**Background**
Busy households want floors swept, vacuumed and wiped daily, without emptying a small dust box after every run. We need a robot vacuum and mop with a station that charges it and empties it. It will be sold for homes with hard floors, rugs and pets. We are a mid-sized appliance firm with our own assembly lines. Our suppliers offer casting, turning, sheet work, rubber, plastics of every usual process, textiles, springs, wire, electronics and catalogue motors.

**Goals**
- Clean under furniture with 110 mm of free height, also in the dark, and turn round in a passage 400 mm wide.
- Suction of at least 4 kPa, held for 45 minutes on one charge; recharge within 5 hours.
- Hold 0.15 L of dust and 0.2 L of water on board. The station holds at least 2 L of dust, which the user throws away without touching it.
- Wipe hard floors, yet leave rugs with a 6 mm pile dry.
- Cross door sills 20 mm high.
- Notice a touch in front and tell which side was hit.
- Let the user clear hair and change worn items without special tools.

**Constraints**
- 100,000 sets a year.
- Works cost of a set: at most 150 euros.
- Robot parked in its station: at most 470 mm from front to wall and 400 mm wide; station at most 400 mm high.
- Both together at most 9.5 kg.
- Mains 230 V, rated input 850 W; double insulated, on a detachable two-core cord with an IEC 60320 C17 connector. Safety to IEC 60335-1 and 60335-2-2.
- Anything a child or pet can touch on robot or station carries extra-low voltage only.
- Indoor use among dust, hair and spilt water.

**Design reasoning**

**What the floor and the cupboard ask**

The robot may be just under 110 mm high and must turn within 400 mm. A round body with its drive wheels on the centre line turns on the spot, so its swept circle is its own outline. I make the body 350 mm across, with a rubbing strip at radius 180 mm.

The hardest wheel load is the sill. The robot should weigh about 4 kg, or 20 N on each wheel if the caster carries nothing. On a square 20 mm edge, a wheel of radius 35 mm has a lever of √(35² − 15²) = 31.6 mm, so it needs 0.63 N m.

**A tower over the robot's tail**

A station standing wholly behind the robot would make 355 + 179 = 534 mm, over the 470 mm allowed. Squeezed into the remaining 115 mm, it could not hold an upright blower, whose housing is 120 mm across. So the tower overhangs the parked tail, and the set is 421 mm deep. Above the bay lie the electrics and the blower, then the dust chamber, then the lid at 358 mm.

An emptying cup would save consumables but bring the user back to the dust. I choose a fleece bag on a stiff collar. It also filters the air before the blower.

**Seeing in the dark**

A camera would fit under the deck, but it fails under a dark bed. A turning laser ranger needs a turret, which takes the height from 80 to 98 mm. A 5:1 round belt turns it on a thin ball bearing. The turret's neck hangs on a tongue and tips onto a switch if it catches under furniture.

**Wheels that drop, and a tail that must not**

A motor in line with the axle, inboard of the wheel, needs 31 mm for itself and 16 mm for gears. It would reach 59 mm from the centre, into the roller. I put the motor on the pivot of a closed swinging arm, 56.6 mm from the axle. The wheel can drop 24 mm.

An 18 N spring gives 18 × 29.5 / 56.5 = 9 N at the tyre. Two of them lift less than the robot weighs, so on a flat floor the arms rest on their stops and the ride height is fixed.

Three spur stages give 44/12 × 50/12 × 48/12 = 61:1. The 4 W motor makes 5.1 mN m at 7,500 rpm; at 60 % efficiency that is about 0.19 N m at the wheel. At the driver's 1.8 A limit I expect about 0.9 N m, still to be tested, against the 0.63 needed. The last acetal gear then sees 0.9 / 0.0192 = 47 N on its teeth. With 6.2 mm of contact, module 0.8 and a form factor of 0.32, that is 47 / (6.2 × 0.8 × 0.32) = 30 MPa, under half of acetal's yield of about 65 MPa. Fatigue and wear of the teeth need a life test.

Bin, water and mop all sit behind the axle. A steel block of 70 × 35 × 18 mm, 0.34 kg, sits 112 mm ahead of it. Its moment exceeds that of a full tank, 0.24 kg at about 105 mm. That alone doesn't show that the caster stays down: the whole robot's centre of mass, with bin, mop and fan, has to be worked out and the block sized to it.

**A brush that finds its own height**

A roller fixed to the chassis would lose the floor or dig into it as wheels and caster ride over rugs. Mine sits in a deck that floats on two trunnions, about 2 mm down and 3 mm up. On hard floor it sinks onto skids, so the blades bend by 1 mm. A rubber bellows joins it to the bin.

The 10 W motor gives 10 mN m × 6.9 = 0.07 N m before losses; I allow 0.05 N m for running. The side brush has a 50:1 train, rated 0.14 N m against an estimated need of 0.03.

**Water on tiles, none on rugs**

A fixed cloth would wet rugs. Two eccentrics lift the mop by 7 mm when an ultrasonic sensor reports carpet. They can also sink it 2 mm past the floor, so that springs and weight press the cloth down. Lifting takes about 8.5 N × 4.5 mm = 0.04 N m, against 0.06 rated. A crank of 2 mm throw scrubs 320 times a minute. With about 4 N of drag it needs 0.008 N m and has 0.04.

**Air, charge and emptying**

The fan draws 45 W, and I allow 30 W for everything else in normal running. Eight 18650 cells hold 14.4 × 5.2 = 75 Wh, or one hour. Four cells would last half an hour and fail. Charging at 1.7 A takes 5.2 / 1.7 = 3.1 hours plus the taper.

For emptying, the 850 W blower sucks open a silicone flap in the bin's rear port. The dust climbs a 33 mm bore in three blow-moulded polypropylene lengths. The last enters the chamber through an O-ring, squeezed by 0.66 of its 3 mm. A cone 3 mm long opens the ring as the duct goes in. The port is only 22 mm wide, so air slows in the duct to under half its speed; lifting heavy grit needs a test.

**What 150 euros decides**

Brushless wheel drives would last longer, but each needs a costlier motor and driver. I keep brushed motors everywhere except the robot's fan. The wheels and the side brush share the same pinion and first two gears, so three gearboxes need few tools.

At 100,000 sets, nearly all structure is injection moulded, with drafted walls and thread-forming screws in cored bosses. ABS serves the robot. Flame-retardant grades surround the mains. Polycarbonate covers the front and side sensors and forms the bin; acetal makes the gears. Glass-filled nylon stiffens the mop carrier and the roller's gearbox. Seals are pressed rubber or die-cut foam. The roller's core is sawn from extruded tube, which needs no tool of its own. Motors, fan, pump, pack, filter, sensors and power supply are bought.

**Leads that cannot be mixed, mostly**

The mains stays in the station's lower compartment, under a moulded deck, but for the blower's two leads, which cross above it to the motor. The blower's air and carbon dust leave by a closed duct past the electrics. Only 24 V reaches the two charging contacts. In the robot, leads run past the wheel housings to the tail. The pump, carpet sensor, lid switch and charging leads end in plugs that fit no socket beside their own, because a swap there could damage a board.

**Building and servicing**

Wheel modules, brush deck, turret and bin are built aside. The mop and its lift go into the chassis first, then caster, brush deck, wheels, fan and boards; the top and bumper close it. Battery, bottom cover and brushes follow from below. In the station, the base goes on after the chamber's screws, which it covers.

The user unlatches the guard to lift out the roller, peels off the cloth and pulls the bin. One ordinary screw holds the side brush.

A clip above the chassis floor would keep the caster in for good. So it swivels in an acetal socket, whose two fingers snap into the chassis. Each is 8 mm long, 5 mm wide and 1 mm thick, and bends by 0.6 mm at 3 × 2,700 × 0.42 × 0.6 / 8³ = 4 N. On slopes of 45°, with friction of 0.2, the two let go at about 12 N. The caster weighs about 0.3 N.

**Check against the brief**

- Free height: met, 98 mm. Work in the dark: the ranger brings its own light; to be tested. Turning: met, 360 mm; the side brush's bristles reach further and bend.
- Parked size: met with an angled mains connector, for which 49 mm is left; 421 mm deep, 350 mm wide, 358 mm high. Mass: met, 8.3 kg.
- Dust on board: met, 0.16 L below the filter well. Water: met, 0.24 L. Bag: met for size, 2.4 L; its chamber holds 3 L. Throwing it away without touching dust: missed, as the hole in its collar has no shutter. The collar must get a slide that shuts the hole as the bag is pulled out, which makes each bag dearer. The hole is 33 mm wide and the collar has only 20 mm below it, so a longer collar, its ledges in the chamber and the slide's stop have to be worked out with the bag's maker.
- Suction: the fan is rated 5 kPa; what reaches the floor is to be tested. Running time is one hour on paper and charging just over three; both to be tested.
- Hard floors: the cloth is wetted, pressed down and scrubbed; how well it wipes is to be tested. Rugs: 7 mm of lift leaves 1 mm above a 6 mm pile. The stroke takes 1 s, so the robot pauses when it senses a rug, until the mop is up; to be tested.
- Sills: missed for square ones. The bumper's lower edge is 16.7 mm up, and the caster roller has a radius of only 12 mm. A ramped 20 mm sill should pass, to be tested. Square ones would need at least a higher front edge on bumper, bottom cover and chassis floor, and a much larger caster roller, in room that the counterweight and front board now fill: are ramped sills enough for you?
- Touch: a bumper that slides 3.5 mm and swings about a nose peg presses one of two switches; to be tested.
- Care without special tools: met for roller, side brush, cloth, filter, bag and caster, and for the battery, once the side brush and the bottom cover's six ordinary screws are out. The caster's roller does not leave its fork, so hair has to be cut from it, but the whole caster pulls out by hand for that or for a new one. Its grip when the robot is lifted has to be tested.
- Mains: 230 V and a C18 inlet, met. The blower alone takes the 850 W, so charging pauses while it runs; to be tested. Double insulation, safety standards, and life among dust, hair and spilt water: to be tested. The bag chamber also carries a 1 W ozone unit; what reaches the room must be measured, and the unit left out if that is harmful.
- Touchable voltage: 24 V at the contacts by layout. Half of the rear slots, 4 mm high, open into the mains compartment, where a straight wire could reach a live part. So a trough hangs from the mid deck behind them, open only at its foot. Through a wall of 3.5 mm, a wire can fall by 8 × 4 / 3.5 = 9 mm on the 8 mm to the trough's face, which reaches 12 mm below the lowest slot. The control board carries both mains and 24 V, so probe and insulation tests must confirm the layout. Air reaches the supply only round the trough's foot, so the supply's temperature has to be measured.
- Cost: not costed, so the 150 euros aren't shown; parts, tools and assembly must be priced before release. Brushed motors, shared gears and moulded structure serve it.

The model that follows has neither the bag's slide nor a front end for square sills. The station can't be released before its bag closes, nor the robot before you have answered on sills.

Some like plugs remain. The station's supply and contact leads share one type; swapped, the contacts stay live at 24 V, so the final test must see them switch off. Small motors, switches and the speaker also share a plug. The drivers' limits of 0.3 to 1.2 A don't protect a switch rated 0.1 A, so the motors must get a plug of their own before release.

design.py (build123d, millimetres) builds the pieces and their assembly, and ends with product, the parts list, where each made piece names the folder of its shop programs. Its other words: bodies: what moves as one, the first standing still; joins: how the copies of a body hold; joints: a tree, each at 0 in the pose drawn; stops: copies that meet at the end of a range; loops: pins that close a linkage; couples: gears, screws, belts and cables; followers: pushed along until they touch; springs: their two ends; cables: drawn only; order: each copy with the way it comes from, and how far; show: about six seconds of the product at work; along: threaded on before the wire is fixed; bends: pressed aside as the other moves; limbs: a latch, tab or flap that bends as part of its piece; yearly: how many are made in a year; spec: the ratings, loads, sizes and flows of such a product; drives: what moves each axis. Part 1 of 5:

FILE: design.py
"""Robot vacuum and mop, parked tail first in its emptying station."""
import math
from functools import cache

from build123d import *

# The origin lies on the floor under the turret. The robot faces -y; a bearing is measured from its nose toward +x.

DRAFT = 0.6  # degrees, on all deep walls
WALL, THIN = 2.5, 2.2  # covers, inner mouldings
PILOT, CLEAR, BOSS, HEAD = 2.3, 3.2, 6.2, 6.4  # for thread-forming screws 2.9
SMALL_PILOT, SMALL_CLEAR, SMALL_BOSS = 1.75, 2.5, 5  # for thread-forming screws 2.2
BOND = 0.08  # play of a bonded seat
PRESS, MOST_PRESS = 0.01, 0.08  # interference of pins and shafts in mouldings: as a share, and at most

# Robot: skin
SKIN_R, SKIN_LEAN = 175, 0.03  # radius at the chassis floor, and its loss for each mm of height
SKIN_WALL, SKIN_EDGE = 2.4, 0.9  # and the chamfer of its top edge
RIM_Z, DECK_R, DECK_Z, ROBOT_H = 80, 162, 79, 98
BUMPER_Z, BUMPER_END, FLANK_START = 20, 92.8, 95.7  # lower edge; bearings of the two sides of the gap
BUMPER_TRAVEL, BUMPER_SWING, NOSE_PEG, NOSE_PEG_D = 3.5, 0.85, (0, -160.5), 3.6  # it slides back, and swings by so many degrees about its peg
LAP_INSET = 5.9  # of the lip behind the bumper's gap
FIELD_X, FIELD_Z, FIELD_RISE, FIELD_BLEND = 119, (41, 76), 1.8, 1.5  # the raised field on the bumper's nose
WINDOW_X, WINDOW_Z, PANE_X, PANE, PANE_SINK = 75, (46, 72), 55, 2, 0.4
STRIP_R, STRIP_Z, STRIP_END = 180, (27, 36), 69
SLOT_BEARING, SLOT_Z, SLOT_W, SLOT_H = 78, 48, 14, 34
FLANK_BEARING = 120  # the way a flank leaves its mould
VENT_START, VENT_PITCH, VENT_Z, VENT_RISE, VENT_ROWS, VENT_L, VENT_H = 102, 4.2, 33.5, 4.2, 9, 6.4, 1.8
CONTACT_BEARING, CONTACT_Z = 140, (32, 64)
PANEL_R, PANEL_Y, PANEL_PITCH = 49, -69, 2.4
KEY_Y, KEY_R, POWER_KEY_R, KEY_PITCH = -86, 23, 8, 14
CAP_R, CAP_Z, NECK_R, BEZEL_R = 36.5, 90, 34, 38.5
NECK_FOOT, TONGUE_Y, TURRET_TILT, KNOCK_AT, TURRET_STOP_Y = 72.3, -43, 1.6, (37, 10), 33  # a knock tips the turret about its tongue's root, onto a switch

# Robot: chassis and frame
UNDER_Z, FLOOR_Z, COVER_Z, SKID_Z = 19, 21.5, 11, 5.8  # the chassis floor's two faces, the undersides of the bottom cover and its skids
HULL_R, HULL_Z = 166.5, 72
FRAME_Z, FRAME_TOP, FRAME_FOOT = 74.5, 77, 27
BOSS_Z = 30  # top of the low bosses
BATTERY, BATTERY_Y, BATTERY_Z = (137, 38, 37), -71, 13.2
BAY_TOP, BATTERY_PLUG_AT, BATTERY_PLUG = 53.7, (-1, -37), (11, 6, 7.5)
MAIN_BOARD_Z, MAIN_BOARD_Y, FRONT_BOARD_Z, FRONT_BOARD_Y, KEY_BOARD_Z, BOARD = 57, -74, 59.5, -150.5, 69, 1.6
SWITCH_BEARING, SWITCH_R, SWITCH_Z = 35, 162.5, 44
LEAF_Y, LEAF_Z, LEAF_T, LEAF_TIP, LEAF_BEND = -163, (37, 45), 0.4, 46.4, 5
WEIGHT, WEIGHT_Y = (70, 35, 18), -112.5
SPEAKER_AT, SONAR_AT, PUMP_AT, GATE_PAD = (98, -110), (52, -116), (-130, 73), (0, -26)
RECEIVER, RECEIVER_AT, RECEIVER_Z = (11, 6, 8), (90, 138.2), 63  # the homing receivers in the tail

# Drive wheels
WHEEL_R, WHEEL_W, WHEEL_X, HUB_R = 35, 18, 106, 30
ARM_X, PIVOT_Z, ARM_DROP = 125.5, 38, 26  # the motor's face, the pivot's height, degrees of drop
STAGES = ((0.5, 12, 44), (0.6, 12, 50), (0.8, 12, 48))  # module, pinion and wheel of each stage
SHIFT = 0.3  # of the twelve-tooth pinions; their wheels have the opposite
CASE_H, LID_H = 15.8, 18  # the gear case's rim and its lid's outside, from the motor's face
LAST_WHEEL_TOP = 9.2  # leaves more room under the second gear than the end play of both
GEAR_PINS = ((1, 2, 1, 16), (2, 3, -1.8, 20))  # shaft, diameter, start and length
BRUSH_PINS = ((1, 2, 3.5, 16), (2, 3, 0.2, 20))
HORN_L, HORN_W, HORN_NOSE, EYE_D, ANCHOR_Y = 30.3, 7, 2.4, 2.4, 28
FINGER_R, FINGER_D, FINGER_L = 27, 3, 7  # the finger on the horn, which tells of a hanging wheel
TUB_X, TUB_Y, TUB_Z = (101.7, 149), (-75, 41), 62.6

# Caster, side brush and roller
CASTER_Y, CASTER_TRAIL, CASTER_R, FORK_R, WELL_Z = -136, 8, 12, 24, 31
BRUSH_AT, BRUSH_R, BRUSH_TURN = (-99, -105), 74, 191
BRUSH_TEETH, BRUSH_LINE = 39, 158  # its last wheel; direction from motor to spindle
ROLLER_Y, ROLLER_R, ROLLER_X, ARCH_R = 10, 19, (-80, 75.5), 20.2
ROLLER_STAGES, ROLLER_RISE, ROLLER_CASE_X = ((0.6, 12, 50), (0.8, 17, 28)), 30, 81.5
GUARD_Z, GUARD_SKID_Z, GUARD_HOOK_X, MOUTH_Z = 6.5, 1, 43, 46.5  # the brush deck sinks onto its skids, so that blades and bristles bend on the floor
DECK_PIVOT, DECK_ARMS_X, DECK_DROP, DECK_RISE, TRUNNION_D = (-39.5, 26.5), (-62, 34), 2.2, 3.5, 5  # the deck floats by so many degrees
WELL_FRONT, BOOT_WALL, DECK_STOPS = -17.5, (37.55, 39.65), [(58, ROLLER_Y), (-58, ROLLER_Y)]  # edge of the deck's opening; faces of the wall that holds the boot

# Lidar
LIDAR_Z, BELT_Z, BELT_D, BELT_SPAN, BELT_LINE = 65.5, 71.5, (55, 11), 49.3, 195
BEAM_Z, HEAD_R, HEAD_TOP = 85, 29.5, 92

# Bin, fan and mop
BIN_X, BIN_Y, BIN_Z, BIN_TOP, BIN_R, BIN_BACK = 80, 42, 36, 72, 173.4, 171.6
PORT_Z, PORT_D, LATCH_X, VALVE_AT, SOCKET_Z = 51, 22, -38, (-55, 42.5), 31
FILTER_X, FILTER_Y, FILTER_Z, GRID_T = (-6, 74), (52, 124), 56, 1.8
FAN_AT, FAN_R, FAN_Z, FAN_LUG, OUTLET_Z = (116, 73), 31, 54, 1.5, 67.3
MOP_LIFT, MOP_THROW, MOP_SINK = 7, 2, 2  # the cams let the mop sink below the floor, so that its springs press it down
CLOTH_Z, PLATE_Z, CARRIER_Z = 3, 5.5, (5.7, 8)
CAM_X, CAM_Y, CAM_Z, CAM_R, LIFT_MOTOR_X = 20, 100, 21.5, 7.5, -35.5
CAM_WEB, CAM_L, STRAP_TAIL = (4.4, 5.4), -LIFT_MOTOR_X - CAM_X - 1.5, LIFT_MOTOR_X - 25.6
SCRUB_AT, SCRUB_Z, NOZZLE_AT, LIFT_SWITCH_AT, SPRING_SEAT_Z = (-99, 72), 17, (-40, 64), (58, 78), 32

# Station
TOWER_Y, TOWER_A, TOWER_B, TOWER_END_R = 151, 151.5, 88.5, 85.5  # the oval at the seam: centre, half width, half depth, end radius
TOWER_DRAFT, SHELL = 0.55, 3.5  # the shells narrow to 300 x 174 at foot and top
FOOT_Z, SEAM_Z, TOP_Z, TOWER_H = 2.2, 186, 352, 358
RECESS_R, RECESS_Z, RECESS_BLEND, DOCK_X, DOCK_Z = 184, 129, 22, 141, 106
BEACON_X, BEACON_Z = 63, (80, 103)
DISPLAY_Z, DISPLAY_R, NOTCH_X, NOTCH_Z = 293, 26, 25, 344
LEDGE_Z, HINGE_Y, HINGE_Z, HINGE_X, LINER_Z = 345.5, 234, 350.4, 62, 348.3
CHAMBER_Y, CHAMBER_R, CHAMBER_X, CHAMBER_Z, CHAMBER_TOP = 154, 70, (-68, 76), 230, 342.5
BLOWER_AT, HOUSING_R, HOUSING_Z = (-64, 152), 60, 143
DUCT_R, DUCT_WALL, DUCT_BEND, RISER_AT, ELBOW_AT, ELBOW_Z = 18, 1.5, 24, (86, 206), (112, 158), 305
SLEEVE_Z, SLEEVE_L = (135, 245), 28
LEAD_IN_L, LEAD_IN_ANGLE, LEAD_IN_BLEND, LEAD_IN_EDGE = 3, 18, 2, 0.3  # the cone on the elbow's end, which opens its O-ring (ISO 3601-2), and the radii at its root and tip
INLET_Z, INLET_CUT, SUPPLY_AT, CONTROL_AT, ELECTRICS_Z, MID_DECK_Z = 112, (27.5, 32), (27, 113), (95, 143), 140, 181


def polar(r, bearing):
    return r * math.sin(math.radians(bearing)), -r * math.cos(math.radians(bearing))


def toward(start, length, angle):
    return start[0] + length * math.cos(math.radians(angle)), start[1] + length * math.sin(math.radians(angle))


def tight(d):
    """The bore in a moulding that grips this size."""
    return d - min(PRESS * d, MOST_PRESS)


def both(*spots):
    """Each spot on the left (+x) and on the right side."""
    return [(side * x, y) for x, y in spots for side in (1, -1)]


def skin(z):
    return SKIN_R - (z - UNDER_Z) * SKIN_LEAN


def centres(stages):
    """The shafts of a gear train along its line, from the motor's."""
    return [sum(m * (a + b) / 2 for m, a, b in stages[:k]) for k in range(len(stages) + 1)]


ARM_SHAFTS, ROLLER_SHAFTS = centres(STAGES), centres(ROLLER_STAGES)
BRUSH_STAGES = (*STAGES[:2], (*STAGES[2][:2], BRUSH_TEETH))
BRUSH_SHAFTS = centres(BRUSH_STAGES)
ARM_SLOPE = math.degrees(math.asin((PIVOT_Z - WHEEL_R) / ARM_SHAFTS[3]))
PIVOT_Y = -ARM_SHAFTS[3] * math.cos(math.radians(ARM_SLOPE))
HORN_TIP = toward((PIVOT_Y, PIVOT_Z), HORN_L, 90 + ARM_DROP / 2)
HORN_ROOT = HORN_W / 2 + HORN_L * math.sin(math.radians(ARM_DROP / 2))  # its flank stands upright at the stop
SPRING_X = ARM_X + (CASE_H + LID_H) / 2
CAM_E = (MOP_LIFT + MOP_SINK) / 2
ARM_SPRING_Y = (HORN_TIP[0] + HORN_NOSE + HORN_W / 2, ANCHOR_Y - HORN_W / 2)
BRUSH_MOTOR_AT = toward(BRUSH_AT, -BRUSH_SHAFTS[3], BRUSH_LINE)
BRUSH_FRAME = Plane((*BRUSH_MOTOR_AT, FLOOR_Z + CASE_H), x_dir=(*toward((0, 0), 1, BRUSH_LINE), 0), z_dir=(0, 0, -1)).location
ROLLER_FRAME = Plane((ROLLER_CASE_X, *toward((ROLLER_Y, ROLLER_R), -ROLLER_SHAFTS[2], -ROLLER_RISE)), x_dir=(0, *toward((0, 0), 1, -ROLLER_RISE)), z_dir=(1, 0, 0)).location
LIDAR_MOTOR_AT = toward((0, 0), BELT_SPAN, BELT_LINE)


def arm_frame(side):
    """On the wheel motor's face: x runs along the arm to the axle, z points outward."""
    return Plane((side * ARM_X, PIVOT_Y, PIVOT_Z), x_dir=(0, *toward((0, 0), 1, -ARM_SLOPE)), z_dir=(side, 0, 0)).location


def seen(frame, x=0, y=0, z=0):
    return tuple((frame * Pos(x, y, z)).position)


# Where screws, pins and sensors stand
FRAME_POSTS = both((58, -147), (84, -82), (152, 43), (89.5, 130))
PANEL_SCREWS = both((22, -125), (105, -98), (90, 12), (104, 112))
GUIDE_POSTS, GUIDE_D = both((78, -137), (156, -27)), 9.6
COVER_SCREWS = GUIDE_POSTS + both((14, -38))
TUB_SCREWS = [(112, -79.5), (153.5, 5), (142, 45.5)]
TUB_PEGS = [(104.5, -79), (110, 44.5)]
ARM_SCREWS = [(20, 14.4), (20, -14.4), (ARM_SHAFTS[3] + 24, 0)]
BRUSH_BOSSES = [(-18.5, 0), (24, 20.5), (58, 22)]
BRUSH_SCREWS = [seen(BRUSH_FRAME, *spot)[:2] for spot in BRUSH_BOSSES]
SADDLES = [(x - math.copysign(7, x), DECK_PIVOT[0]) for x in DECK_ARMS_X]
CAP_SCREWS = [(0, 5.8), (0, -5.8)]
SADDLE_SCREWS = [(x, y + off) for x, y in SADDLES for _, off in CAP_SCREWS]
ROLLER_CASE_SCREWS = [(22, 21.5), (18, -20)]
CLIFF_SENSORS = [(153, 14.5), (153, -14.5), (152, 54.5), (152, -54.5)]  # radius, bearing
WALL_SENSOR_POSTS = both(polar(159, 73))
MAIN_BOARD_SCREWS, FRONT_BOARD_SCREWS, KEY_BOARD_SCREWS = both((62, 14), (62, -12)), both((26, 0)), both((29, 0))
LEAF_SCREWS, WEIGHT_SCREWS = both((6, -153)), both((26, WEIGHT_Y - 1.5))
FLANK_SCREWS = [polar(165, 99.5), polar(165, 134)]
CONTACT_SCREW_R, DOCK_SCREW_R, DOCK_CONTACT_Z = 164, 200, 14
FAN_SCREWS = [(91, 46.5), (91, 100), (129, 106)]
LIDAR_SCREWS, HEAD_POSTS, RANGER_SCREWS = [(36, 26), (-36, 26), (22, -36)], both((19, 10)), both((10, 12))
MOP_PINS, MOP_SPRINGS, MOP_STUDS = both((92, 118)), both((60, 122)), both((62, 64), (30, 143))
STRAP_SCREWS, STRAP_SHIFTS = [(LIFT_MOTOR_X - 8, CAM_Y + side * 11) for side in (1, -1)], (0, CAM_X + CAM_L + 0.3 - (STRAP_TAIL - 2))
STRAP_POSTS = [(x + shift, y) for shift in STRAP_SHIFTS for x, y in STRAP_SCREWS]
PUMP_SCREWS = [(PUMP_AT[0], PUMP_AT[1] + side * 24) for side in (1, -1)]
LATCH_SCREWS = [(LATCH_X + side * 4.5, 128) for side in (1, -1)]
SOCKET_SCREWS = [(VALVE_AT[0] + side * 7, BIN_Y + 5.5) for side in (1, -1)]
RECEIVER_PEGS = both((3.8, 0))
BASE_SCREWS, FEET = both((133, 183), (34, 228.6)), both((139, 135), (70, 222), (70, 76))
CHAMBER_POSTS = [(-113, 103), (-12, 96), (66, 96), (50, 162)]
MID_DECK_POSTS = [(-60, 77), (66, 77), (131, 118)]
HOUSING_SCREWS = [toward(BLOWER_AT, HOUSING_R + 5, angle) for angle in (0, 120, 262)]
LEDGE_SCREWS = [(-45, 74), (45, 74), (92, 112), (92, 198), (-124.5, 102)]
LINER_SCREWS = both((43, 125), (43, 183))
SUPPLY_SCREWS = [(SUPPLY_AT[0] + x, SUPPLY_AT[1] + y) for x in (-22.25, 22.25) for y in (-34.95, 34.95)]
CONTROL_SCREWS = [(-17, -35), (23, -35), (-25, 25), (23, -3)]
DISPLAY_SCREWS, BEACON_SCREWS, OZONE_SCREWS = [(-24, -24), (24, 24)], both((24, 0)), [(102, 262), (102, 310)]
LID_SWITCH_AT, CATCH_AT, CATCH, CATCH_SKIN = (97, 188), (93, 94), (15, 3), 0.8  # the catch: its place, its two magnets, the plastic before each
BAG_SENSOR_Z, LEAD_HOLE_Z = 274, 195


# Sketches. Their coordinates are (x, y) for a feature along z, (y, z) along x and (x, z) along y.

def oblong(x0, x1, y0, y1, r=0):
    with BuildSketch() as sketch:
        with Locations(((x0 + x1) / 2, (y0 + y1) / 2)):
            if r:
                RectangleRounded(abs(x1 - x0), abs(y1 - y0), r)
            else:
                Rectangle(abs(x1 - x0), abs(y1 - y0))
    return sketch.sketch


def patch(at, wide, high, r=0):
    return oblong(at[0] - wide / 2, at[0] + wide / 2, at[1] - high / 2, at[1] + high / 2, r)


def disc(r, at=(0, 0)):
    with BuildSketch() as sketch:
        with Locations(at):
            Circle(r)
    return sketch.sketch


def figure(*points, r=0):
    with BuildSketch() as sketch:
        Polygon(*points, align=None)
        if r:
            fillet(sketch.vertices(), r)
    return sketch.sketch


def pear(a, ra, b, rb):
    """Two circles and the tangents between them."""
    line = math.degrees(math.atan2(b[1] - a[1], b[0] - a[0]))
    spread = math.degrees(math.acos((ra - rb) / math.dist(a, b)))
    with BuildSketch() as sketch:
        with BuildLine():
            ThreePointArc(toward(a, ra, line + spread), toward(a, -ra, line), toward(a, ra, line - spread))
            Line(toward(a, ra, line - spread), toward(b, rb, line - spread))
            ThreePointArc(toward(b, rb, line - spread), toward(b, rb, line), toward(b, rb, line + spread))
            Line(toward(b, rb, line + spread), toward(a, ra, line + spread))
        make_face()
    return sketch.sketch


def slot(a, b, wide):
    return pear(a, wide / 2, b, wide / 2)


def bar(a, b, wide):
    across = math.degrees(math.atan2(b[1] - a[1], b[0] - a[0])) + 90
    return figure(toward(a, wide / 2, across), toward(a, -wide / 2, across), toward(b, -wide / 2, across), toward(b, wide / 2, across))


def dee(d, flat, at=(0, 0)):
    """A D shaft or bore, its flat toward +y."""
    return disc(d / 2, at) & oblong(at[0] - d, at[0] + d, at[1] - d, at[1] + flat - d / 2)


def rounded(outline, r):
    with BuildSketch() as sketch:
        add(outline)
        fillet(sketch.vertices(), r)
    return sketch.sketch


def spur(module, teeth, shift=0.0, phase=0.0):
    """Involute teeth of 20 degrees, thinned by 0.08 module for backlash; one tooth points at phase."""
    pitch, pressure = module * teeth / 2, math.radians(20)
    base, tip, root = pitch * math.cos(pressure), pitch + module * (1 + shift), pitch - module * (1.25 - shift)
    thick = module * (math.pi / 2 + 2 * shift * math.tan(pressure) - 0.08)

    def half(r):
        angle = math.acos(min(base / r, 1))
        return math.degrees(thick / (2 * pitch) + math.tan(pressure) - pressure - math.tan(angle) + angle)

    edges = []
    for k in range(teeth):
        middle = phase + 360 * k / teeth
        rise, fall = ([toward((0, 0), r, middle + way * half(r)) for r in (root, (root + 1.4 * tip) / 2.4, tip)] for way in (-1, 1))
        edges += [Edge.make_three_point_arc(*rise), Edge.make_line(rise[2], fall[2]), Edge.make_three_point_arc(*fall[::-1]),
                  Edge.make_line(fall[0], toward((0, 0), root, middle + 360 / teeth - half(root)))]
    return Sketch([Face(Wire(edges))])


def pinion_teeth(stage):
    return spur(stage[0], stage[1], SHIFT if stage[1] < 17 else 0)


def wheel_teeth(stage):
    return spur(stage[0], stage[2], -SHIFT if stage[1] < 17 else 0, 180 + 180 / stage[2])


# Solids of one feature

ALONG = {"z": (Plane.XY, 1), "x": (Plane.YZ, 1), "y": (Plane.XZ, -1)}


def prism(outline, start, end, draft=DRAFT, along="z"):
    """The outline at start, narrowing toward end by the draft."""
    plane, way = ALONG[along]
    faces = [face if face.normal_at().Z > 0 else -face for face in outline.faces()]
    solid = extrude(faces, abs(end - start), taper=draft, mode=Mode.PRIVATE)
    if (end - start) * way < 0:
        solid = solid.mirror(Plane.XY)
    return plane * Pos(0, 0, start * way) * solid


def pins(d, start, end, spots, draft=0.0, along="z"):
    """Round pins that have the diameter d at end, and widen toward start by the draft."""
    plane, way = ALONG[along]
    long = abs(end - start)
    feet = [Plane((*spot, start * way), z_dir=(0, 0, math.copysign(1, (end - start) * way))) for spot in spots]
    root = d / 2 + long * math.tan(math.radians(draft))
    return [plane * (Solid.make_cone(root, d / 2, long, foot) if draft else Solid.make_cylinder(d / 2, long, foot)) for foot in feet]


def turned(profile, start=0, end=360, at=(0, 0)):
    """A section (radius, height) swept about the upright axis between two bearings."""
    section = Plane.XZ * (figure(*profile) if isinstance(profile, list) else profile)
    return Pos(*at) * Rot(0, 0, start - 90) * revolve(section, Axis.Z, end - start, mode=Mode.PRIVATE)


def cone_of_skin(inset, z0=UNDER_Z - 5, z1=RIM_Z + 5):
    """All that lies deeper than inset under the robot's leaning side."""
    return turned([(0, z0), (skin(z0) - inset, z0), (skin(z1) - inset, z1), (0, z1)], 180, 540)


def bent(points, thick, wide, radius, along="y", middle=0):
    """Strip of one thickness along a line with corners; radius is the inside one."""
    line = Wire.make_polygon([(*point, 0) for point in points], close=False)
    corners = [v for v in line.vertices() if min(math.dist((v.X, v.Y), end) for end in (points[0], points[-1])) > 0.01]
    line = line.fillet_2d(radius + thick / 2, corners)
    sides = [Wire(line.offset_2d(thick / 2, side=side, closed=False).edges()) for side in (Side.LEFT, Side.RIGHT)]
    ends = [Edge.make_line(end, min((sides[1] @ 0, sides[1] @ 1), key=lambda other: (other - end).length)) for end in (sides[0] @ 0, sides[0] @ 1)]
    return prism(Face(Wire([*sides[0].edges(), *sides[1].edges(), *ends])), middle - wide / 2, middle + wide / 2, 0, along)


# Features of the piece that is being built

def cut(*tools):
    add(list(tools), mode=Mode.SUBTRACT)


def pad(outline, start, end, draft=DRAFT, along="z"):
    add(prism(outline, start, end, draft, along))


def pocket(outline, mouth, floor, draft=DRAFT, along="z"):
    cut(prism(outline, mouth, floor, draft, along))


def bosses(d, root, tip, spots=((0, 0),), draft=DRAFT, along="z"):
    add(pins(d, root, tip, spots, draft, along))


def holes(d, mouth, floor, spots=((0, 0),), draft=0.0, along="z"):
    cut(*pins(d, mouth, floor, spots, draft, along))


def pilots(d, mouth, floor, spots=((0, 0),), along="z"):
    """Cored holes for thread-forming screws, with their lead-ins."""
    cut(*pins(d - 0.1, mouth, floor, spots, DRAFT, along), *pins(d - 0.1, mouth, mouth + math.copysign(0.45, floor - mouth), spots, 45, along))


def seat(outline, land, *mouths):
    """A fit that is straight along its land and opens from there to its mouths."""
    pocket(outline, *land, 0)
    for mouth in mouths:
        pocket(outline, min(land, key=lambda end: abs(end - mouth)), mouth, -DRAFT)


def screw_bosses(root, tip, spots, deep=9, small=False, along="z"):
    """Bosses with their pilot holes."""
    d, pilot = (SMALL_BOSS, SMALL_PILOT) if small else (BOSS, PILOT)
    way = math.copysign(1, root - tip)
    bosses(d, root, tip, spots, along=along)
    pilots(pilot, tip, tip + way * deep, spots, along)


def ribs(thick, root, tip, *lines):
    add([prism(bar(a, b, thick), root, tip) for a, b in lines])


# Robot: the skin

def skin_edge():
    return [(skin(RIM_Z - SKIN_EDGE), RIM_Z - SKIN_EDGE), (skin(RIM_Z) - SKIN_EDGE, RIM_Z)]


def front_window_outline(grow=0.0):
    return oblong(-WINDOW_X - grow, WINDOW_X + grow, WINDOW_Z[0] - grow, WINDOW_Z[1] + grow, 5 + grow)


def side_slot():
    """The upright slot of the wall sensor, as if it looked forward."""
    reach = (SLOT_H - SLOT_W) / 2
    return prism(slot((0, SLOT_Z - reach), (0, SLOT_Z + reach), SLOT_W + 1.6), -skin(SLOT_Z) - 3, -skin(SLOT_Z) + 6, 15, "y")


def make_bumper():
    with BuildPart() as bumper:
        add(turned([(0, BUMPER_Z), (skin(BUMPER_Z), BUMPER_Z), *skin_edge(), (0, RIM_Z)], 180, 540))
        field = cone_of_skin(-FIELD_RISE) & prism(oblong(-FIELD_X, FIELD_X, *FIELD_Z, 7), -125, -185, DRAFT, "y")
        add(field.fillet(FIELD_BLEND, field.faces().filter_by(GeomType.CONE).sort_by(SortBy.AREA)[-1].edges()))
        cut(cone_of_skin(SKIN_WALL))
        end = polar(SKIN_R, BUMPER_END)[1]
        pocket(oblong(-190, 190, end, 190), RIM_Z - 61, RIM_Z + 1)
        cut(prism(oblong(-190, 190, end - 2.2, 190), RIM_Z - 61, RIM_Z + 1, 0) & cone_of_skin(1.1))  # thinned ends pass the flanks' lips
        cut(prism(front_window_outline(0.35), -180, -150, DRAFT, "y") - cone_of_skin(PANE - FIELD_RISE))  # rebate of the window
        pocket(oblong(-WINDOW_X + 5, WINDOW_X - 5, WINDOW_Z[0] + 3, WINDOW_Z[1] - 3, 3), -180, -150, 1, "y")
        cut(*[Rot(0, 0, side * SLOT_BEARING) * side_slot() for side in (1, -1)])
    return bumper.part


def make_front_window():
    with BuildPart() as window:
        pad(front_window_outline(-0.15), -154, -180, 0, "y")
        add(cone_of_skin(-FIELD_RISE), mode=Mode.INTERSECT)
        cut(cone_of_skin(PANE - FIELD_RISE - 0.05))
        field = prism(oblong(-PANE_X, PANE_X, WINDOW_Z[0] + 2.5, WINDOW_Z[1] - 2.5, 4), -180, -160, DRAFT, "y") - cone_of_skin(PANE_SINK - FIELD_RISE)  # the sensors' field, sunk behind a bevel
        cut(field.chamfer(1.4, None, field.faces().filter_by(GeomType.CONE).sort_by(SortBy.AREA)[-1].edges()))
    return window.part


def make_side_window():
    with BuildPart() as window:
        reach = (SLOT_H - SLOT_W) / 2
        add(prism(slot((0, SLOT_Z - reach), (0, SLOT_Z + reach), SLOT_W - 1.7), -168, -178, 1, "y") & cone_of_skin(1.2))
        cut(cone_of_skin(SKIN_WALL + 0.5))
        add(prism(patch((0, SLOT_Z), SLOT_W + 4, SLOT_H + 4, 6), -165, -175, 0, "y") & cone_of_skin(SKIN_WALL + 0.05))  # flange
        cut(cone_of_skin(SKIN_WALL + 1.2))
    return window.part


def make_rubbing_strip():
    low, high = STRIP_Z
    middle, half = (low + high) / 2, (high - low) / 2
    with BuildPart() as strip:
        with BuildSketch(mode=Mode.PRIVATE) as section:
            Polygon((skin(low) - 1, low - 0.4), (STRIP_R, low + 2.2), (STRIP_R, high - 2.2), (skin(low) - 1, high + 0.4), align=None)
            fillet(section.vertices().group_by(Axis.X)[-1], 1.6)
        add(turned(section.sketch, -STRIP_END, STRIP_END))
        nose = revolve(Plane.XZ * (Pos(0, -middle) * section.sketch & oblong(0, STRIP_R, 0, 2 * half)), Axis.X, mode=Mode.PRIVATE)
        add([Pos(0, 0, middle) * Rot(0, 0, side * STRIP_END - 90) * nose for side in (1, -1)])  # both ends are round
        cut(cone_of_skin(-0.05))
    return strip.part


def make_bumper_rim():
    """The bumper's black top edge, whose tongue slides between frame and top panel."""
    wall, low, high = skin(RIM_Z) - SKIN_WALL - 0.03, FRAME_Z + 0.35, FRAME_TOP - 0.3
    with BuildPart() as rim:
        add(turned([(wall, RIM_Z), (wall - 1, RIM_Z), (DECK_R + BUMPER_TRAVEL + 0.3, high), (DECK_R - 4, high), (DECK_R - 4, low), (HULL_R, low), (wall + 0.08, RIM_Z - 2.8)], -BUMPER_END, BUMPER_END))
        bosses(NOSE_PEG_D, low, HULL_Z + 0.4, [NOSE_PEG])  # runs in the frame's slot
    return rim.part


def guide_window(x, y):
    """The room that a guide post takes in the bumper's foot as that slides and swings."""
    swing, r = math.radians(BUMPER_SWING), GUIDE_D / 2
    aside = [(x + way * swing * (y - NOSE_PEG[1]), y - BUMPER_TRAVEL / 2 - way * swing * x) for way in (1, -1)]
    with BuildSketch() as window:
        add(figure((x, y), aside[0], (x, y - BUMPER_TRAVEL), aside[1]))
        offset(amount=r + 0.03)
    return window.sketch


def make_bumper_foot():
    """The strip under the bumper; its lip locates it for welding; two windows stop its slide, and two notches its swing"""
    low, high, lip = UNDER_Z - 2.3, UNDER_Z - 0.3, skin(BUMPER_Z) - SKIN_WALL - 0.1
    with BuildPart() as foot:
        add(turned([(skin(BUMPER_Z), BUMPER_Z), (lip, BUMPER_Z), (lip, BUMPER_Z + 1.2), (lip - 1.1, BUMPER_Z + 1.2), (lip - 1.2, BUMPER_Z - 0.6), (170.5, high), (162, high), (162, low), (170, low), (skin(BUMPER_Z), BUMPER_Z - 0.6)], -BUMPER_END, BUMPER_END))
        for x, y in GUIDE_POSTS[:2]:
            pad(patch((x, y - BUMPER_TRAVEL / 2), GUIDE_D + 7, GUIDE_D + BUMPER_TRAVEL + 5.5, 6) & disc(167), low, high, 0)
        cut(*[prism(guide_window(*post), low - 1, high + 0.1, 0) for post in GUIDE_POSTS])
        holes(2 * FORK_R + 1, low, high + 0.1, [(0, CASTER_Y - BUMPER_TRAVEL)])
    return foot.part


def flank_frame(side):
    return Rot(0, 0, side * FLANK_BEARING)


@cache
def make_left_flank():
    """Built facing -y, the way it leaves its mould."""
    back = Rot(0, 0, -FLANK_BEARING)
    with BuildPart() as flank:
        add(turned([(skin(UNDER_Z), UNDER_Z), *skin_edge(), *[(skin(z) - SKIN_WALL, z) for z in (RIM_Z - 0.04, UNDER_Z + 0.04)]], FLANK_START - FLANK_BEARING - 3, 40))
        low, top, lap = FLOOR_Z + 0.5, HULL_Z + 1, FLANK_START - FLANK_BEARING  # a lip behind the bumper's gap
        end = polar(SKIN_R, lap)[0] - 0.3
        add(turned([(skin(z) - inset, z) for z, inset in ((low, 2), (top, 2), (top - 0.04, LAP_INSET + 1.7), (low + 0.04, LAP_INSET + 1.7))], lap - 3.2, lap + 4) & prism(oblong(-130, end + 2.2, 0, 90), -185, -120, DRAFT, "y"))
        cut(prism(oblong(-130, end, 0, 90), -185, -120, DRAFT, "y") - cone_of_skin(LAP_INSET))
        pocket(oblong(polar(SKIN_R, 180 - math.degrees(math.asin((BIN_X + 2) / SKIN_R)) - FLANK_BEARING)[0] - 2.7, 130, 0, 90), -185, -120, DRAFT, "y")
        vents = []
        for row in range(VENT_ROWS):
            z = VENT_Z + row * VENT_RISE
            for k in range(6 + row % 2):
                bearing = VENT_START + (k + (0 if row % 2 else 0.5)) * VENT_PITCH - FLANK_BEARING
                x, y = polar(skin(z), bearing)
                reach = (VENT_L * math.cos(math.radians(bearing)) - VENT_H) / 2
                vents.append(prism(slot((x - reach, z), (x + reach, z), VENT_H), y - 3, y + 6, 0, "y"))
        cut(*vents)
        x = polar(SKIN_R - 1.5, CONTACT_BEARING - FLANK_BEARING)[0]
        pocket(oblong(x - 6.2, x + 6.2, CONTACT_Z[0] - 2.5, CONTACT_Z[1] + 1.5, 2), -170, -155, 1, "y")  # for the charging contact
        x = seen(back, RECEIVER_AT[0], math.sqrt(skin(RECEIVER_Z) ** 2 - RECEIVER_AT[0] ** 2))[0]
        pocket(patch((x - 2.5, RECEIVER_Z + RECEIVER[2] / 2), 9, 6, 2), -160, -140, 1, "y")  # for the homing receiver
        for spot in FLANK_SCREWS:  # slotted lugs
            x, y, _ = seen(back, *spot)
            add(prism(oblong(x - 4.5, x + 4.5, BOSS_Z - 2.1, BOSS_Z + 0.1), y - 14, y + 3.5, DRAFT, "y") & cone_of_skin(1))
            pocket(slot((x, y), (x, y + 6), CLEAR) - oblong(x - 3, x + 3, y - 3, y - CLEAR / 2 + 0.01), BOSS_Z + 1, BOSS_Z - 3, 0)
    return flank.part


def make_right_flank():
    with BuildPart() as flank:
        add(mirror(make_left_flank(), Plane.YZ, mode=Mode.PRIVATE))
    return flank.part


def make_rear_band():
    """The white edge above the bin."""
    half = math.degrees(math.asin((BIN_X + 1.6) / SKIN_R))
    with BuildPart() as band:
        add(turned([(skin(FRAME_Z), FRAME_Z), *skin_edge(), *[(skin(z) - SKIN_WALL, z) for z in (RIM_Z, FRAME_Z)]], 180 - half, 180 + half))
    return band.part


def panel_outline(grow=0.0):
    return slot((0, 0), (0, PANEL_Y), 2 * (PANEL_R + grow))


def make_top_panel():
    with BuildPart() as panel:
        with Locations((0, 0, FRAME_TOP)):
            Cylinder(DECK_R, DECK_Z - FRAME_TOP, align=(Align.CENTER, Align.CENTER, Align.MIN))
        fillet(panel.edges().filter_by(GeomType.CIRCLE).sort_by(Axis.Z)[-1], 1)
        pocket(panel_outline(0.2), DECK_Z, FRAME_TOP, 0)
        screw_bosses(FRAME_TOP, FRAME_TOP - 6.5, PANEL_SCREWS, 6, small=True)
    return panel.part


def make_deck_panel():
    """The black, finely ribbed panel round turret and keys."""
    with BuildPart() as panel:
        pad(panel_outline(), FRAME_TOP + 0.05, DECK_Z + 0.1, 0)
        holes(2 * BEZEL_R + 0.4, DECK_Z + 1, FRAME_TOP)
        holes(2 * KEY_R + 0.6, DECK_Z + 1, FRAME_TOP, [(0, KEY_Y)])
        groove = prism(figure((-0.6, DECK_Z + 0.2), (0, DECK_Z - 0.2), (0.6, DECK_Z + 0.2)), -110, 110, 0, "y")
        cut(*[Pos(0, PANEL_Y / 2) * Rot(0, 0, 45) * Pos((k + 0.5) * PANEL_PITCH, 0) * groove for k in range(-30, 30)])
    return panel.part


def make_key_pad():
    top = DECK_Z + 0.2
    with BuildPart() as keys:
        add(turned([(0, FRAME_TOP), (KEY_R - 2, FRAME_TOP), (KEY_R - 2, FRAME_TOP - 1), (KEY_R + 2.5, FRAME_TOP - 1), (KEY_R + 2.5, FRAME_TOP + 0.05), (KEY_R, FRAME_TOP + 0.05),
                    (KEY_R, top - 0.3), (KEY_R - 0.3, top), (POWER_KEY_R + 0.6, top), (POWER_KEY_R + 0.3, top - 0.8), (POWER_KEY_R, top), (0, top)]))
        bosses(3.5, FRAME_TOP, KEY_BOARD_Z + BOARD + 5.15, [(k * KEY_PITCH, 0) for k in (-1, 0, 1)], 3)  # plungers
    return keys.part


def make_turret_cap():
    with BuildPart() as cap:
        bosses(2 * CAP_R - 0.2, CAP_Z, ROBOT_H)
        fillet(cap.edges().filter_by(GeomType.CIRCLE).sort_by(Axis.Z)[-1], 0.6)
        holes(2 * NECK_R, CAP_Z, ROBOT_H - THIN, draft=DRAFT)
    return cap.part


def turret_windows():
    """The gaps between the six posts that carry the cap."""
    return [Rot(0, 0, 30 + 60 * k) * prism(figure((12.8, -26), (-12.8, -26), (-18, -36), (18, -36)), ROBOT_H, RIM_Z + 1.5) for k in range(6)]


def make_turret_neck():
    """Carries the cap on six posts. It hangs on a tongue, and a lug at its side lies on the knock switch."""
    top, bore = ROBOT_H - THIN, NECK_R - 2.4
    with BuildPart() as neck:
        add(turned([(bore, FRAME_Z), (NECK_R + 0.15, FRAME_Z), (NECK_R - 0.08, top), (NECK_R - 2.1, top)]))
        pad(oblong(-8, 8, TONGUE_Y - 14, -20, 2) + oblong(20, KNOCK_AT[0] + 3, KNOCK_AT[1] - 6, KNOCK_AT[1], 1) + oblong(-4, 4, 20, NECK_R + 2.5, 1) - disc(bore + 0.2), FRAME_Z, NECK_FOOT, 0)
        cut(*turret_windows())
    return neck.part


def make_upper_frame():
    wall, ledge, bore = skin(RIM_Z) - SKIN_WALL - 0.05, HULL_Z + 0.2, NECK_R + 0.7
    with BuildPart() as frame:
        bosses(2 * 152.5, FRAME_Z, FRAME_TOP, draft=0)
        add(turned([(150, FRAME_Z + 1), (150, ledge), (165, ledge), (165, FRAME_Z), (152.2, FRAME_Z), (152.2, FRAME_Z + 1)], -FLANK_START, FLANK_START))  # ledge for the bumper
        pocket(slot((0, NOSE_PEG[1] + BUMPER_TRAVEL + 0.5), (0, -HULL_R), NOSE_PEG_D + 0.4), FRAME_Z, ledge, 0)  # for its peg
        add(turned([(148, FRAME_Z), (HULL_R, FRAME_Z), (wall + 0.08, RIM_Z - 2.8), (wall, RIM_Z), (wall - 1, RIM_Z), (DECK_R + BUMPER_TRAVEL, FRAME_TOP), (148, FRAME_TOP)], FLANK_START, 360 - FLANK_START))
        add(turned([(NECK_R, FRAME_TOP), (BEZEL_R, FRAME_TOP), (BEZEL_R, RIM_Z - 0.4), (BEZEL_R - 0.8, RIM_Z), (NECK_R, RIM_Z - 0.6)]))
        holes(2 * bore, RIM_Z, FRAME_Z, draft=DRAFT)
        holes(2 * KEY_R + 5.4, FRAME_TOP, FRAME_TOP - 1, [(0, KEY_Y)])  # seat of the key pad
        holes(2 * KEY_R - 5, FRAME_TOP, FRAME_Z, [(0, KEY_Y)])
        ribs(1.6, FRAME_Z, HULL_Z, ((-120, -42), (-52, -42)), ((52, -42), (120, -42)), ((-100, -112), (-66, -112)), ((-34, -112), (100, -112)))
        ribs(BOOT_WALL[1] - BOOT_WALL[0] + 0.2, FRAME_Z, MOUTH_Z + MOUTH[1] / 2 + BOOT_T + 0.1, ((-BOOT_HALF, sum(BOOT_WALL) / 2), (BOOT_HALF, sum(BOOT_WALL) / 2)))  # backs the boot's flange
        bosses(8, FRAME_Z, FRAME_FOOT, FRAME_POSTS)  # hollow posts down to the chassis
        holes(4.4, RIM_Z, FRAME_FOOT + 10.5, FRAME_POSTS, DRAFT)
        pilots(PILOT, FRAME_FOOT, FRAME_FOOT + 8.5, FRAME_POSTS)
        bosses(9.6, FRAME_Z, FRAME_TOP - 8.5, PANEL_SCREWS)  # cups for the top panel's bosses
        holes(SMALL_BOSS + 0.5, FRAME_TOP, FRAME_TOP - 6.5, PANEL_SCREWS, DRAFT)
        holes(SMALL_CLEAR, FRAME_TOP, FRAME_TOP - 9, PANEL_SCREWS)
        bosses(3.6, ledge, SWITCH_Z + SWITCH_BODY[2] + 0.15, both(polar(SWITCH_R, SWITCH_BEARING)))  # keep the switches and receivers on their pegs
        bosses(3.6, FRAME_Z, TUB_Z + SWITCH_BODY[2] + 0.15, both((DROP_SWITCH_AT[0], DROP_SWITCH_AT[1] - 1.5)))
        bosses(3.6, FRAME_Z, RECEIVER_Z + RECEIVER[2] + 0.15, both(RECEIVER_AT))
        bosses(4, FRAME_Z, ROLLER_R + ARCH_R + THIN + (ROLLER_Y - DECK_PIVOT[0]) * math.sin(math.radians(DECK_RISE)) + 0.05, DECK_STOPS)  # the brush deck's upper stops
        screw_bosses(FRAME_Z, LIDAR_Z + THIN, LIDAR_SCREWS, 8.2)
        screw_bosses(FRAME_Z, KEY_BOARD_Z + BOARD, [(x, KEY_Y + y) for x, y in KEY_BOARD_SCREWS], 5.5, small=True)
    return frame.part


def make_bottom_cover():
    rise = UNDER_Z - 2.6
    with BuildPart() as cover:
        add(turned([(0, COVER_Z), (132, COVER_Z), (159, rise - 2.3), (163, rise - 0.8), (163, rise), (159, rise), (132, BATTERY_Z), (0, BATTERY_Z)], 180, 540))
        pocket(oblong(-170, 170, -19.5, 170) + oblong(-147.5, -103, -55, 0, 6) + oblong(66, 147.5, -21, 0, 1) + oblong(76, 147.5, -36, 0, 6) + oblong(103, 147.5, -55, 0, 6), COVER_Z - 1, UNDER_Z, 0)
        bosses(GUIDE_D, rise - 1.5, UNDER_Z, GUIDE_POSTS, 0)
        bosses(9.6, COVER_Z + 1, UNDER_Z, COVER_SCREWS[len(GUIDE_POSTS):])
        holes(HEAD, COVER_Z - 1, UNDER_Z - 2, COVER_SCREWS, DRAFT)
        holes(CLEAR, COVER_Z, UNDER_Z, COVER_SCREWS)
        cut(*pins(2 * FORK_R + 3, COVER_Z - 1, UNDER_Z, [(0, CASTER_Y)]), *pins(14, COVER_Z - 1, UNDER_Z, [BRUSH_AT]), *pins(17, COVER_Z - 1, UNDER_Z, [SONAR_AT]),
            *[Rot(0, 0, bearing) * prism(patch((0, -r), 17, 9, 1.5), COVER_Z - 1, UNDER_Z, 0) for r, bearing in CLIFF_SENSORS],
            *[prism(patch((SPEAKER_AT[0] + 4 * k, SPEAKER_AT[1]), 2, 12, 0.9), COVER_Z - 1, UNDER_Z, 0) for k in range(-2, 3)])
        skid = prism(figure((-46, COVER_Z), (-26, SKID_Z), (-19, SKID_Z), (-19, COVER_Z)), -80, 80, 0, "x")  # lifts the roller guard over a sill
        add([skid & prism(oblong(x - wide / 2, x + wide / 2, -47, -19.6), COVER_Z, SKID_Z) for x, wide in ((0, 4.6), (63, 2.4), (-63, 2.4))])
        ribs(1.6, BATTERY_Z, UNDER_Z, ((-72, -44), (-24, -44)), ((24, -44), (72, -44)), ((-72, -98), (72, -98)))
    return cover.part



def switch_frame(side):
    """A bumper switch lies on its side, its lever outward."""
    return Rot(0, 0, side * SWITCH_BEARING) * Pos(0, -SWITCH_R, SWITCH_Z) * Rot(0, 0, 180)


def cliff_frame(r, bearing):
    return Rot(0, 0, bearing) * Pos(0, -r, FLOOR_Z)

def make_chassis():
    bay = oblong(-BATTERY[0] / 2 - 1.2, BATTERY[0] / 2 + 1.2, BATTERY_Y - BATTERY[1] / 2 - 1.2, BATTERY_Y + BATTERY[1] / 2 + 1.2, 2.5)
    side_wall, axle_end = BIN_X + 1.9, ARM_X + LID_H
    with BuildPart() as chassis:
        # floor and the wall behind the bumper
        bosses(2 * HULL_R, UNDER_Z, FLOOR_Z, draft=0)
        add(turned([(HULL_R - 2.9, FLOOR_Z), (HULL_R, FLOOR_Z), (HULL_R - 0.55, HULL_Z), (HULL_R - 2.35, HULL_Z)], 180, 540))
        pocket(oblong(-180, 180, 4, 180), RIM_Z, FLOOR_Z)
        pocket(oblong(-58, 58, -175, -140), RIM_Z, WELL_Z + THIN)  # behind the window
        cut(*[Rot(0, 0, side * bearing) * prism(oblong(-half, half, -170, -160), RIM_Z, z) for side in (1, -1) for bearing, half, z in ((SWITCH_BEARING, 10, SWITCH_Z - 1), (SLOT_BEARING, 8, SLOT_Z - 10))])
        add(turned([(160, UNDER_Z), (skin(FLOOR_Z) - SKIN_WALL - 0.2, UNDER_Z), (skin(FLOOR_Z) - SKIN_WALL - 0.2, FLOOR_Z), (160, FLOOR_Z)], FLANK_START, 360 - FLANK_START))
        pad(disc(SKIN_R - 0.1) & oblong(-BIN_X, BIN_X, 140, 180), UNDER_Z, FLOOR_Z, 0)

        # battery bay, caster well and the seats of the mop's springs
        pad(oblong(-BATTERY[0] / 2 - 3.5, BATTERY[0] / 2 + 3.5, BATTERY_Y - BATTERY[1] / 2 - 3.5, BATTERY_Y + BATTERY[1] / 2 + 3.5, 6), FLOOR_Z, BAY_TOP)
        bosses(2 * (FORK_R + 1 + THIN), FLOOR_Z, WELL_Z + THIN, [(0, CASTER_Y)])
        pad(oblong(-9, 9, 2 - HULL_R, CASTER_Y - FORK_R), FLOOR_Z, WELL_Z + THIN)
        pad(patch((0, CASTER_Y), 20.2, 10.9), WELL_Z, CASTER_LEDGE)  # takes the caster's socket
        bosses(14.4, FLOOR_Z, SPRING_SEAT_Z + THIN, MOP_SPRINGS)
        screw_bosses(BAY_TOP - 1, MAIN_BOARD_Z, [(x, MAIN_BOARD_Y + y) for x, y in MAIN_BOARD_SCREWS], 5.2, small=True)
        for x, _ in FRONT_BOARD_SCREWS:  # the front board stands upright against two posts
            pad(oblong(x - 2.8, x + 2.8, FRONT_BOARD_Y - 0.6, FRONT_BOARD_Y + 7.4), FLOOR_Z, FRONT_BOARD_Z + 3)
            pocket(oblong(x - 4, x + 4, FRONT_BOARD_Y - 2, FRONT_BOARD_Y), FRONT_BOARD_Z + 3, FRONT_BOARD_Z - BOARDS["front"][1] / 2 - 0.2, 0)
            pilots(SMALL_PILOT, FRONT_BOARD_Y, FRONT_BOARD_Y + 5.6, [(x, FRONT_BOARD_Z)], "y")
        screw_bosses(WELL_Z, LEAF_Z[1] + 1.6, LEAF_SCREWS, 7.5, small=True)
        screw_bosses(FLOOR_Z, WELL_Z + THIN, WEIGHT_SCREWS, 8.5)
        pocket(bay, UNDER_Z, BAY_TOP - WALL)
        holes(2 * (FORK_R + 1), UNDER_Z, WELL_Z, [(0, CASTER_Y)], DRAFT)
        holes(7.5, WELL_Z, CASTER_LEDGE, [(0, CASTER_Y)])
        for side in (1, -1):  # windows for the socket's fingers
            pocket(oblong(side * (CASTER_FINGER - 2), side * (CASTER_FINGER + 0.2), CASTER_Y - 2.65, CASTER_Y + 2.65), WELL_Z, CASTER_LEDGE)
        holes(10, UNDER_Z, SPRING_SEAT_Z, MOP_SPRINGS, DRAFT)

        # the bin's bay, its runners, stops and catch
        ribs(3, FLOOR_Z, FRAME_Z, *[((side * side_wall, BIN_Y - 1), (side * side_wall, 149)) for side in (1, -1)])
        pocket(patch((side_wall, FAN_AT[1]), 8, 49), RIM_Z, OUTLET_Z - 8)
        ribs(2, FLOOR_Z, BIN_Z - 0.05, *[((side * (BIN_X - 7), y), (side * side_wall, y)) for side in (1, -1) for y in (56, 88, 112, 142)])
        bosses(3, FLOOR_Z, BIN_Z + 7, both((BIN_X + 1.4, 56), (BIN_X + 1.4, 142)))  # guide it to the water socket
        ribs(WALL, FLOOR_Z, BIN_Z + 12, *[((side * (BIN_X - 6), BIN_Y - 1.2), (side * side_wall, BIN_Y - 1.2)) for side in (1, -1)])
        ribs(2.4, FLOOR_Z, FLOOR_Z + 4.5, ((LATCH_X - 2, 157.4), (LATCH_X + 2, 157.4)))

        # saddles of the brush deck, and the wall that holds its boot
        for x, y in SADDLES:
            ribs(2.8, FLOOR_Z, SADDLE_Z, [(x, y + off) for _, off in CAP_SCREWS])
            cut(prism(slot(DECK_PIVOT, (y, BOSS_Z + 5), TRUNNION_D + 0.25), x - 3, x + 3, 0, "x"))
        screw_bosses(FLOOR_Z, SADDLE_Z, SADDLE_SCREWS, 6, small=True)
        ribs(BOOT_WALL[1] - BOOT_WALL[0] + 0.3, FLOOR_Z, MOUTH_Z + MOUTH[1] / 2 + BOOT_T - 0.2, ((-BOOT_HALF, sum(BOOT_WALL) / 2), (BOOT_HALF, sum(BOOT_WALL) / 2)))
        pocket(patch((0, sum(BOOT_WALL) / 2), MOUTH[0] + 2 * BOOT_T + 0.6, 8), RIM_Z - 20, MOUTH_Z - MOUTH[1] / 2 - BOOT_T - 0.1)

        # saddles of the wheel arms
        for side in (1, -1):
            pad(oblong(side * (TUB_X[0] + 0.1), side * (TUB_X[0] + 2.5), PIVOT_Y - 14.3, PIVOT_Y + 14.3), FLOOR_Z, PIVOT_Z - 7)
            pad(oblong(side * (TUB_X[1] - 2.5), side * (TUB_X[1] - 0.1), PIVOT_Y - 4, PIVOT_Y + 4), FLOOR_Z, PIVOT_Z - 2)
            cut(*pins(29.1, side * 100, side * 106, [(PIVOT_Y, PIVOT_Z)], along="x"), *pins(8.3, side * axle_end, side * 150, [(PIVOT_Y, PIVOT_Z)], along="x"))

        # bosses and posts
        screw_bosses(FLOOR_Z, BOSS_Z - 2, [(side * x, y) for x, y in FLANK_SCREWS for side in (1, -1)] + PUMP_SCREWS, 8)
        screw_bosses(FLOOR_Z, CONTACT_Z[0] - 0.25, both(polar(CONTACT_SCREW_R, CONTACT_BEARING)), 7.5, small=True)
        screw_bosses(FLOOR_Z, CAM_Z + 5, STRAP_POSTS, 6, small=True)
        screw_bosses(FLOOR_Z, FAN_Z - FAN_LUG, FAN_SCREWS)
        screw_bosses(FLOOR_Z, SLOT_Z - 4, WALL_SENSOR_POSTS, 7, small=True)
        screw_bosses(FLOOR_Z, SOCKET_Z, SOCKET_SCREWS, 6, small=True)
        bosses(BOSS, FLOOR_Z, BOSS_Z - 1.5, COVER_SCREWS)
        pilots(PILOT, UNDER_Z, BOSS_Z - 3, COVER_SCREWS)
        bosses(10.8, FLOOR_Z, FRAME_FOOT, FRAME_POSTS)
        for x, y in FRAME_POSTS[:2]:  # these merge with the wall beside them
            pad(bar((x, y), toward((0, 0), HULL_R - 1.5, math.degrees(math.atan2(y, x))), 8), FLOOR_Z, FRAME_FOOT)
        for x, y in FRAME_POSTS[-2:]:
            pad(bar((x, y), (math.copysign(side_wall, x), y), 7), FLOOR_Z, FRAME_FOOT)
        holes(HEAD, UNDER_Z, FRAME_FOOT - WALL, FRAME_POSTS, DRAFT)
        bosses(9.4, FLOOR_Z, 42, MOP_PINS)
        x, y = MOP_PINS[1]  # the right pin runs in a slot, which takes up the scatter of their pitch
        pad(slot((x - 0.8, y), (x + 0.8, y), 9.8), FLOOR_Z, 42)
        cut(*pins(5.2, UNDER_Z, 42, MOP_PINS[:1]), prism(slot((x - 0.8, y), (x + 0.8, y), 5.2), UNDER_Z, 42, 0))
        for side in (1, -1):  # pedestals of the homing receivers
            x, y = side * RECEIVER_AT[0], RECEIVER_AT[1]
            ribs(3.4, FLOOR_Z, RECEIVER_Z, ((side * side_wall, y), (x + side * RECEIVER[0] / 2, y)))
            bosses(1.8, RECEIVER_Z, RECEIVER_Z + 3, [(x + off, y) for off, _ in RECEIVER_PEGS], 0)
        for side in (1, -1):  # the bumper switches sit on two pegs each, under a post of the frame
            add(switch_frame(side) * prism(oblong(-6, 6, -1.8, 1.8), FLOOR_Z - SWITCH_Z, 0))
            add([switch_frame(side) * peg for peg in pins(1.9, 0, 4.5, both((3.25, 0)))])
        bosses(11.5, UNDER_Z, UNDER_Z - 3, [BRUSH_AT], 0)
        for shaft, d, low, long in BRUSH_PINS:  # the side brush's gears are built up on pins in the floor
            spot, foot = seen(BRUSH_FRAME, BRUSH_SHAFTS[shaft])[:2], FLOOR_Z + CASE_H - low - long
            bosses(d + 3.6, UNDER_Z, foot - 1.4, [spot])
            holes(tight(d), FLOOR_Z, foot, [spot])
        bosses(5, UNDER_Z, CAM_Z - 7, [GATE_PAD], 3)
        bosses(32.4, FLOOR_Z, FLOOR_Z + 3, [SPEAKER_AT], 0)
        holes(28.3, FLOOR_Z + 3, FLOOR_Z, [SPEAKER_AT])

        # cradle of the lift motor and saddles of the cams
        pad(oblong(LIFT_MOTOR_X - 26, LIFT_MOTOR_X + 1, CAM_Y - 8.2, CAM_Y + 8.2), UNDER_Z, CAM_Z - 7, 0)
        for side in (1, -1):
            pad(oblong(side * (CAM_X + 10), side * (CAM_X + 24), CAM_Y - 5.3, CAM_Y + 5.3), UNDER_Z, CAM_Z - 5.3, 0)
            pad(patch((side * (CAM_X + 12), CAM_Y), 2.6, 11), FLOOR_Z, CAM_Z + 1, 0)
            cut(*pins(6.3, side * CAM_X, side * (CAM_X + 22), [(CAM_Y, CAM_Z)], along="x"), prism(patch((side * (CAM_X + 12), CAM_Y), 4, 6.3), CAM_Z, CAM_Z + 2, 0))
        pocket(oblong(LIFT_MOTOR_X - 38, LIFT_MOTOR_X + 0.1, CAM_Y - 6.1, CAM_Y + 6.1), FLOOR_Z, CAM_Z - 5, 0)

        # openings in the floor
        openings = [oblong(-100.6, 99.7, WELL_FRONT, ROLLER_Y + 25.5, 2) + oblong(72, 99.7, -36, 0, 2), patch((0, CAM_Y), 2 * CAM_X, 4.5), patch(LIFT_SWITCH_AT, SWITCH_BODY[0] + BOND, SWITCH_BODY[2] + BOND),
                    patch(BATTERY_PLUG_AT, BATTERY_PLUG[0] + BOND, BATTERY_PLUG[1] + BOND)]
        for side in (1, -1):
            openings += [oblong(side * (WHEEL_X - 1.5), side * (TUB_X[1] - 2.55), -67, 38, 3), oblong(side * (CAM_X - 3.6), side * (CAM_X + 10), CAM_Y - 15.8, CAM_Y + 15.8, 1),
                         patch((side * GUARD_HOOK_X, ROLLER_Y + 28), 17, 11, 1.5), oblong(side * LATCH_X - 12, side * LATCH_X + 12, 159, 180, 4)]  # the last: for finger and thumb
        openings += [patch((SPEAKER_AT[0] + 4 * k, SPEAKER_AT[1]), 2, 15, 0.9) for k in range(-2, 3)]
        cut(*[prism(opening, UNDER_Z, FLOOR_Z, 0) for opening in openings], *[cliff_frame(*spot) * prism(patch((0, 0), 16 + BOND, 8 + BOND), -WALL, 0, 0) for spot in CLIFF_SENSORS])
        cut(*pins(29, UNDER_Z, FLOOR_Z, [SCRUB_AT]), *pins(16 + BOND, UNDER_Z, FLOOR_Z, [SONAR_AT]), *pins(12, UNDER_Z, FLOOR_Z, [NOZZLE_AT]), *pins(7.25, UNDER_Z - 3, FLOOR_Z, [BRUSH_AT]),
            *pins(CLEAR, UNDER_Z, FRAME_FOOT, FRAME_POSTS), *pins(CLEAR, UNDER_Z, FLOOR_Z, both(*TUB_SCREWS, *TUB_PEGS) + BRUSH_SCREWS))
    return chassis.part


def make_counterweight():
    """Keeps the caster on the floor when the tank is full and the mop is raised"""
    low = WELL_Z + THIN
    with BuildPart() as weight:
        pad(patch((0, WEIGHT_Y), *WEIGHT[:2]), low, low + WEIGHT[2], 0)
        holes(3.5, low, low + WEIGHT[2], WEIGHT_SCREWS)
    return weight.part


def leaf_line():
    tip = (LEAF_TIP, LEAF_Y - (LEAF_TIP - 14) * math.tan(math.radians(LEAF_BEND)))
    return [(-tip[0], tip[1]), (-14, LEAF_Y), (14, LEAF_Y), tip]


def make_bumper_spring():
    """A leaf with both tips on the bumper"""
    top = LEAF_Z[1] + 1.6 + LEAF_T / 2
    with BuildPart() as leaf:
        add(bent(leaf_line(), LEAF_T, LEAF_Z[1] - LEAF_Z[0], 1.6, "z", sum(LEAF_Z) / 2))
        add(bent([(LEAF_Y, LEAF_Z[1] - 1), (LEAF_Y, top), (LEAF_SCREWS[0][1] + 4, top)], LEAF_T, 20, 1.6, "x"))
        holes(SMALL_CLEAR, top - 1, top + 1, LEAF_SCREWS)
    return leaf.part


CONTACT_T, CONTACT_W, CONTACT_BEND, CONTACT_FACE = 0.5, 8, 1, 175
CONTACT_LINE = [(CONTACT_SCREW_R - 4, CONTACT_Z[0]), (CONTACT_FACE - CONTACT_T / 2, CONTACT_Z[0]), (CONTACT_FACE - CONTACT_T / 2, CONTACT_Z[1]), (CONTACT_FACE - 6, CONTACT_Z[1])]


def make_charging_contact():
    """Built along +x from the robot's axis"""
    with BuildPart() as contact:
        add(bent(CONTACT_LINE, CONTACT_T, CONTACT_W, CONTACT_BEND))
        holes(SMALL_CLEAR, CONTACT_Z[0] - 1, CONTACT_Z[0] + 1, [(CONTACT_SCREW_R, 0)])
    return contact.part


# Wheel modules. Gears and cases are built on the motor's face; z runs into the case.

def arm_outline(inset=0.0):
    return pear((0, 0), 14.8 - inset, (ARM_SHAFTS[3], 0), WHEEL_R - 12 - inset)


def gear_case_floor(shafts):
    """Motor seat and pin bosses, alike in the wheel arms and the brush gearbox."""
    bosses(6, THIN, 5.3, [(shafts[1], 0)], 0)
    bosses(5.8, 0, -3, [(shafts[2], 0)])
    cut(*pins(MOTOR_370[2] + 0.1, 0, THIN, [(0, 0)]), *pins(2.8, 0, THIN, [(0, 8.5), (0, -8.5)]))


def gear_pin_sockets():
    """The blind holes in a gearbox's lid, which carry the pins' other ends and keep them in."""
    bosses(5.8, CASE_H + 1, LID_H + 1.6, [(ARM_SHAFTS[2], 0)])
    for shaft, d, low, long in GEAR_PINS:
        holes(d + 0.05, CASE_H, low + long + 0.1, [(ARM_SHAFTS[shaft], 0)])
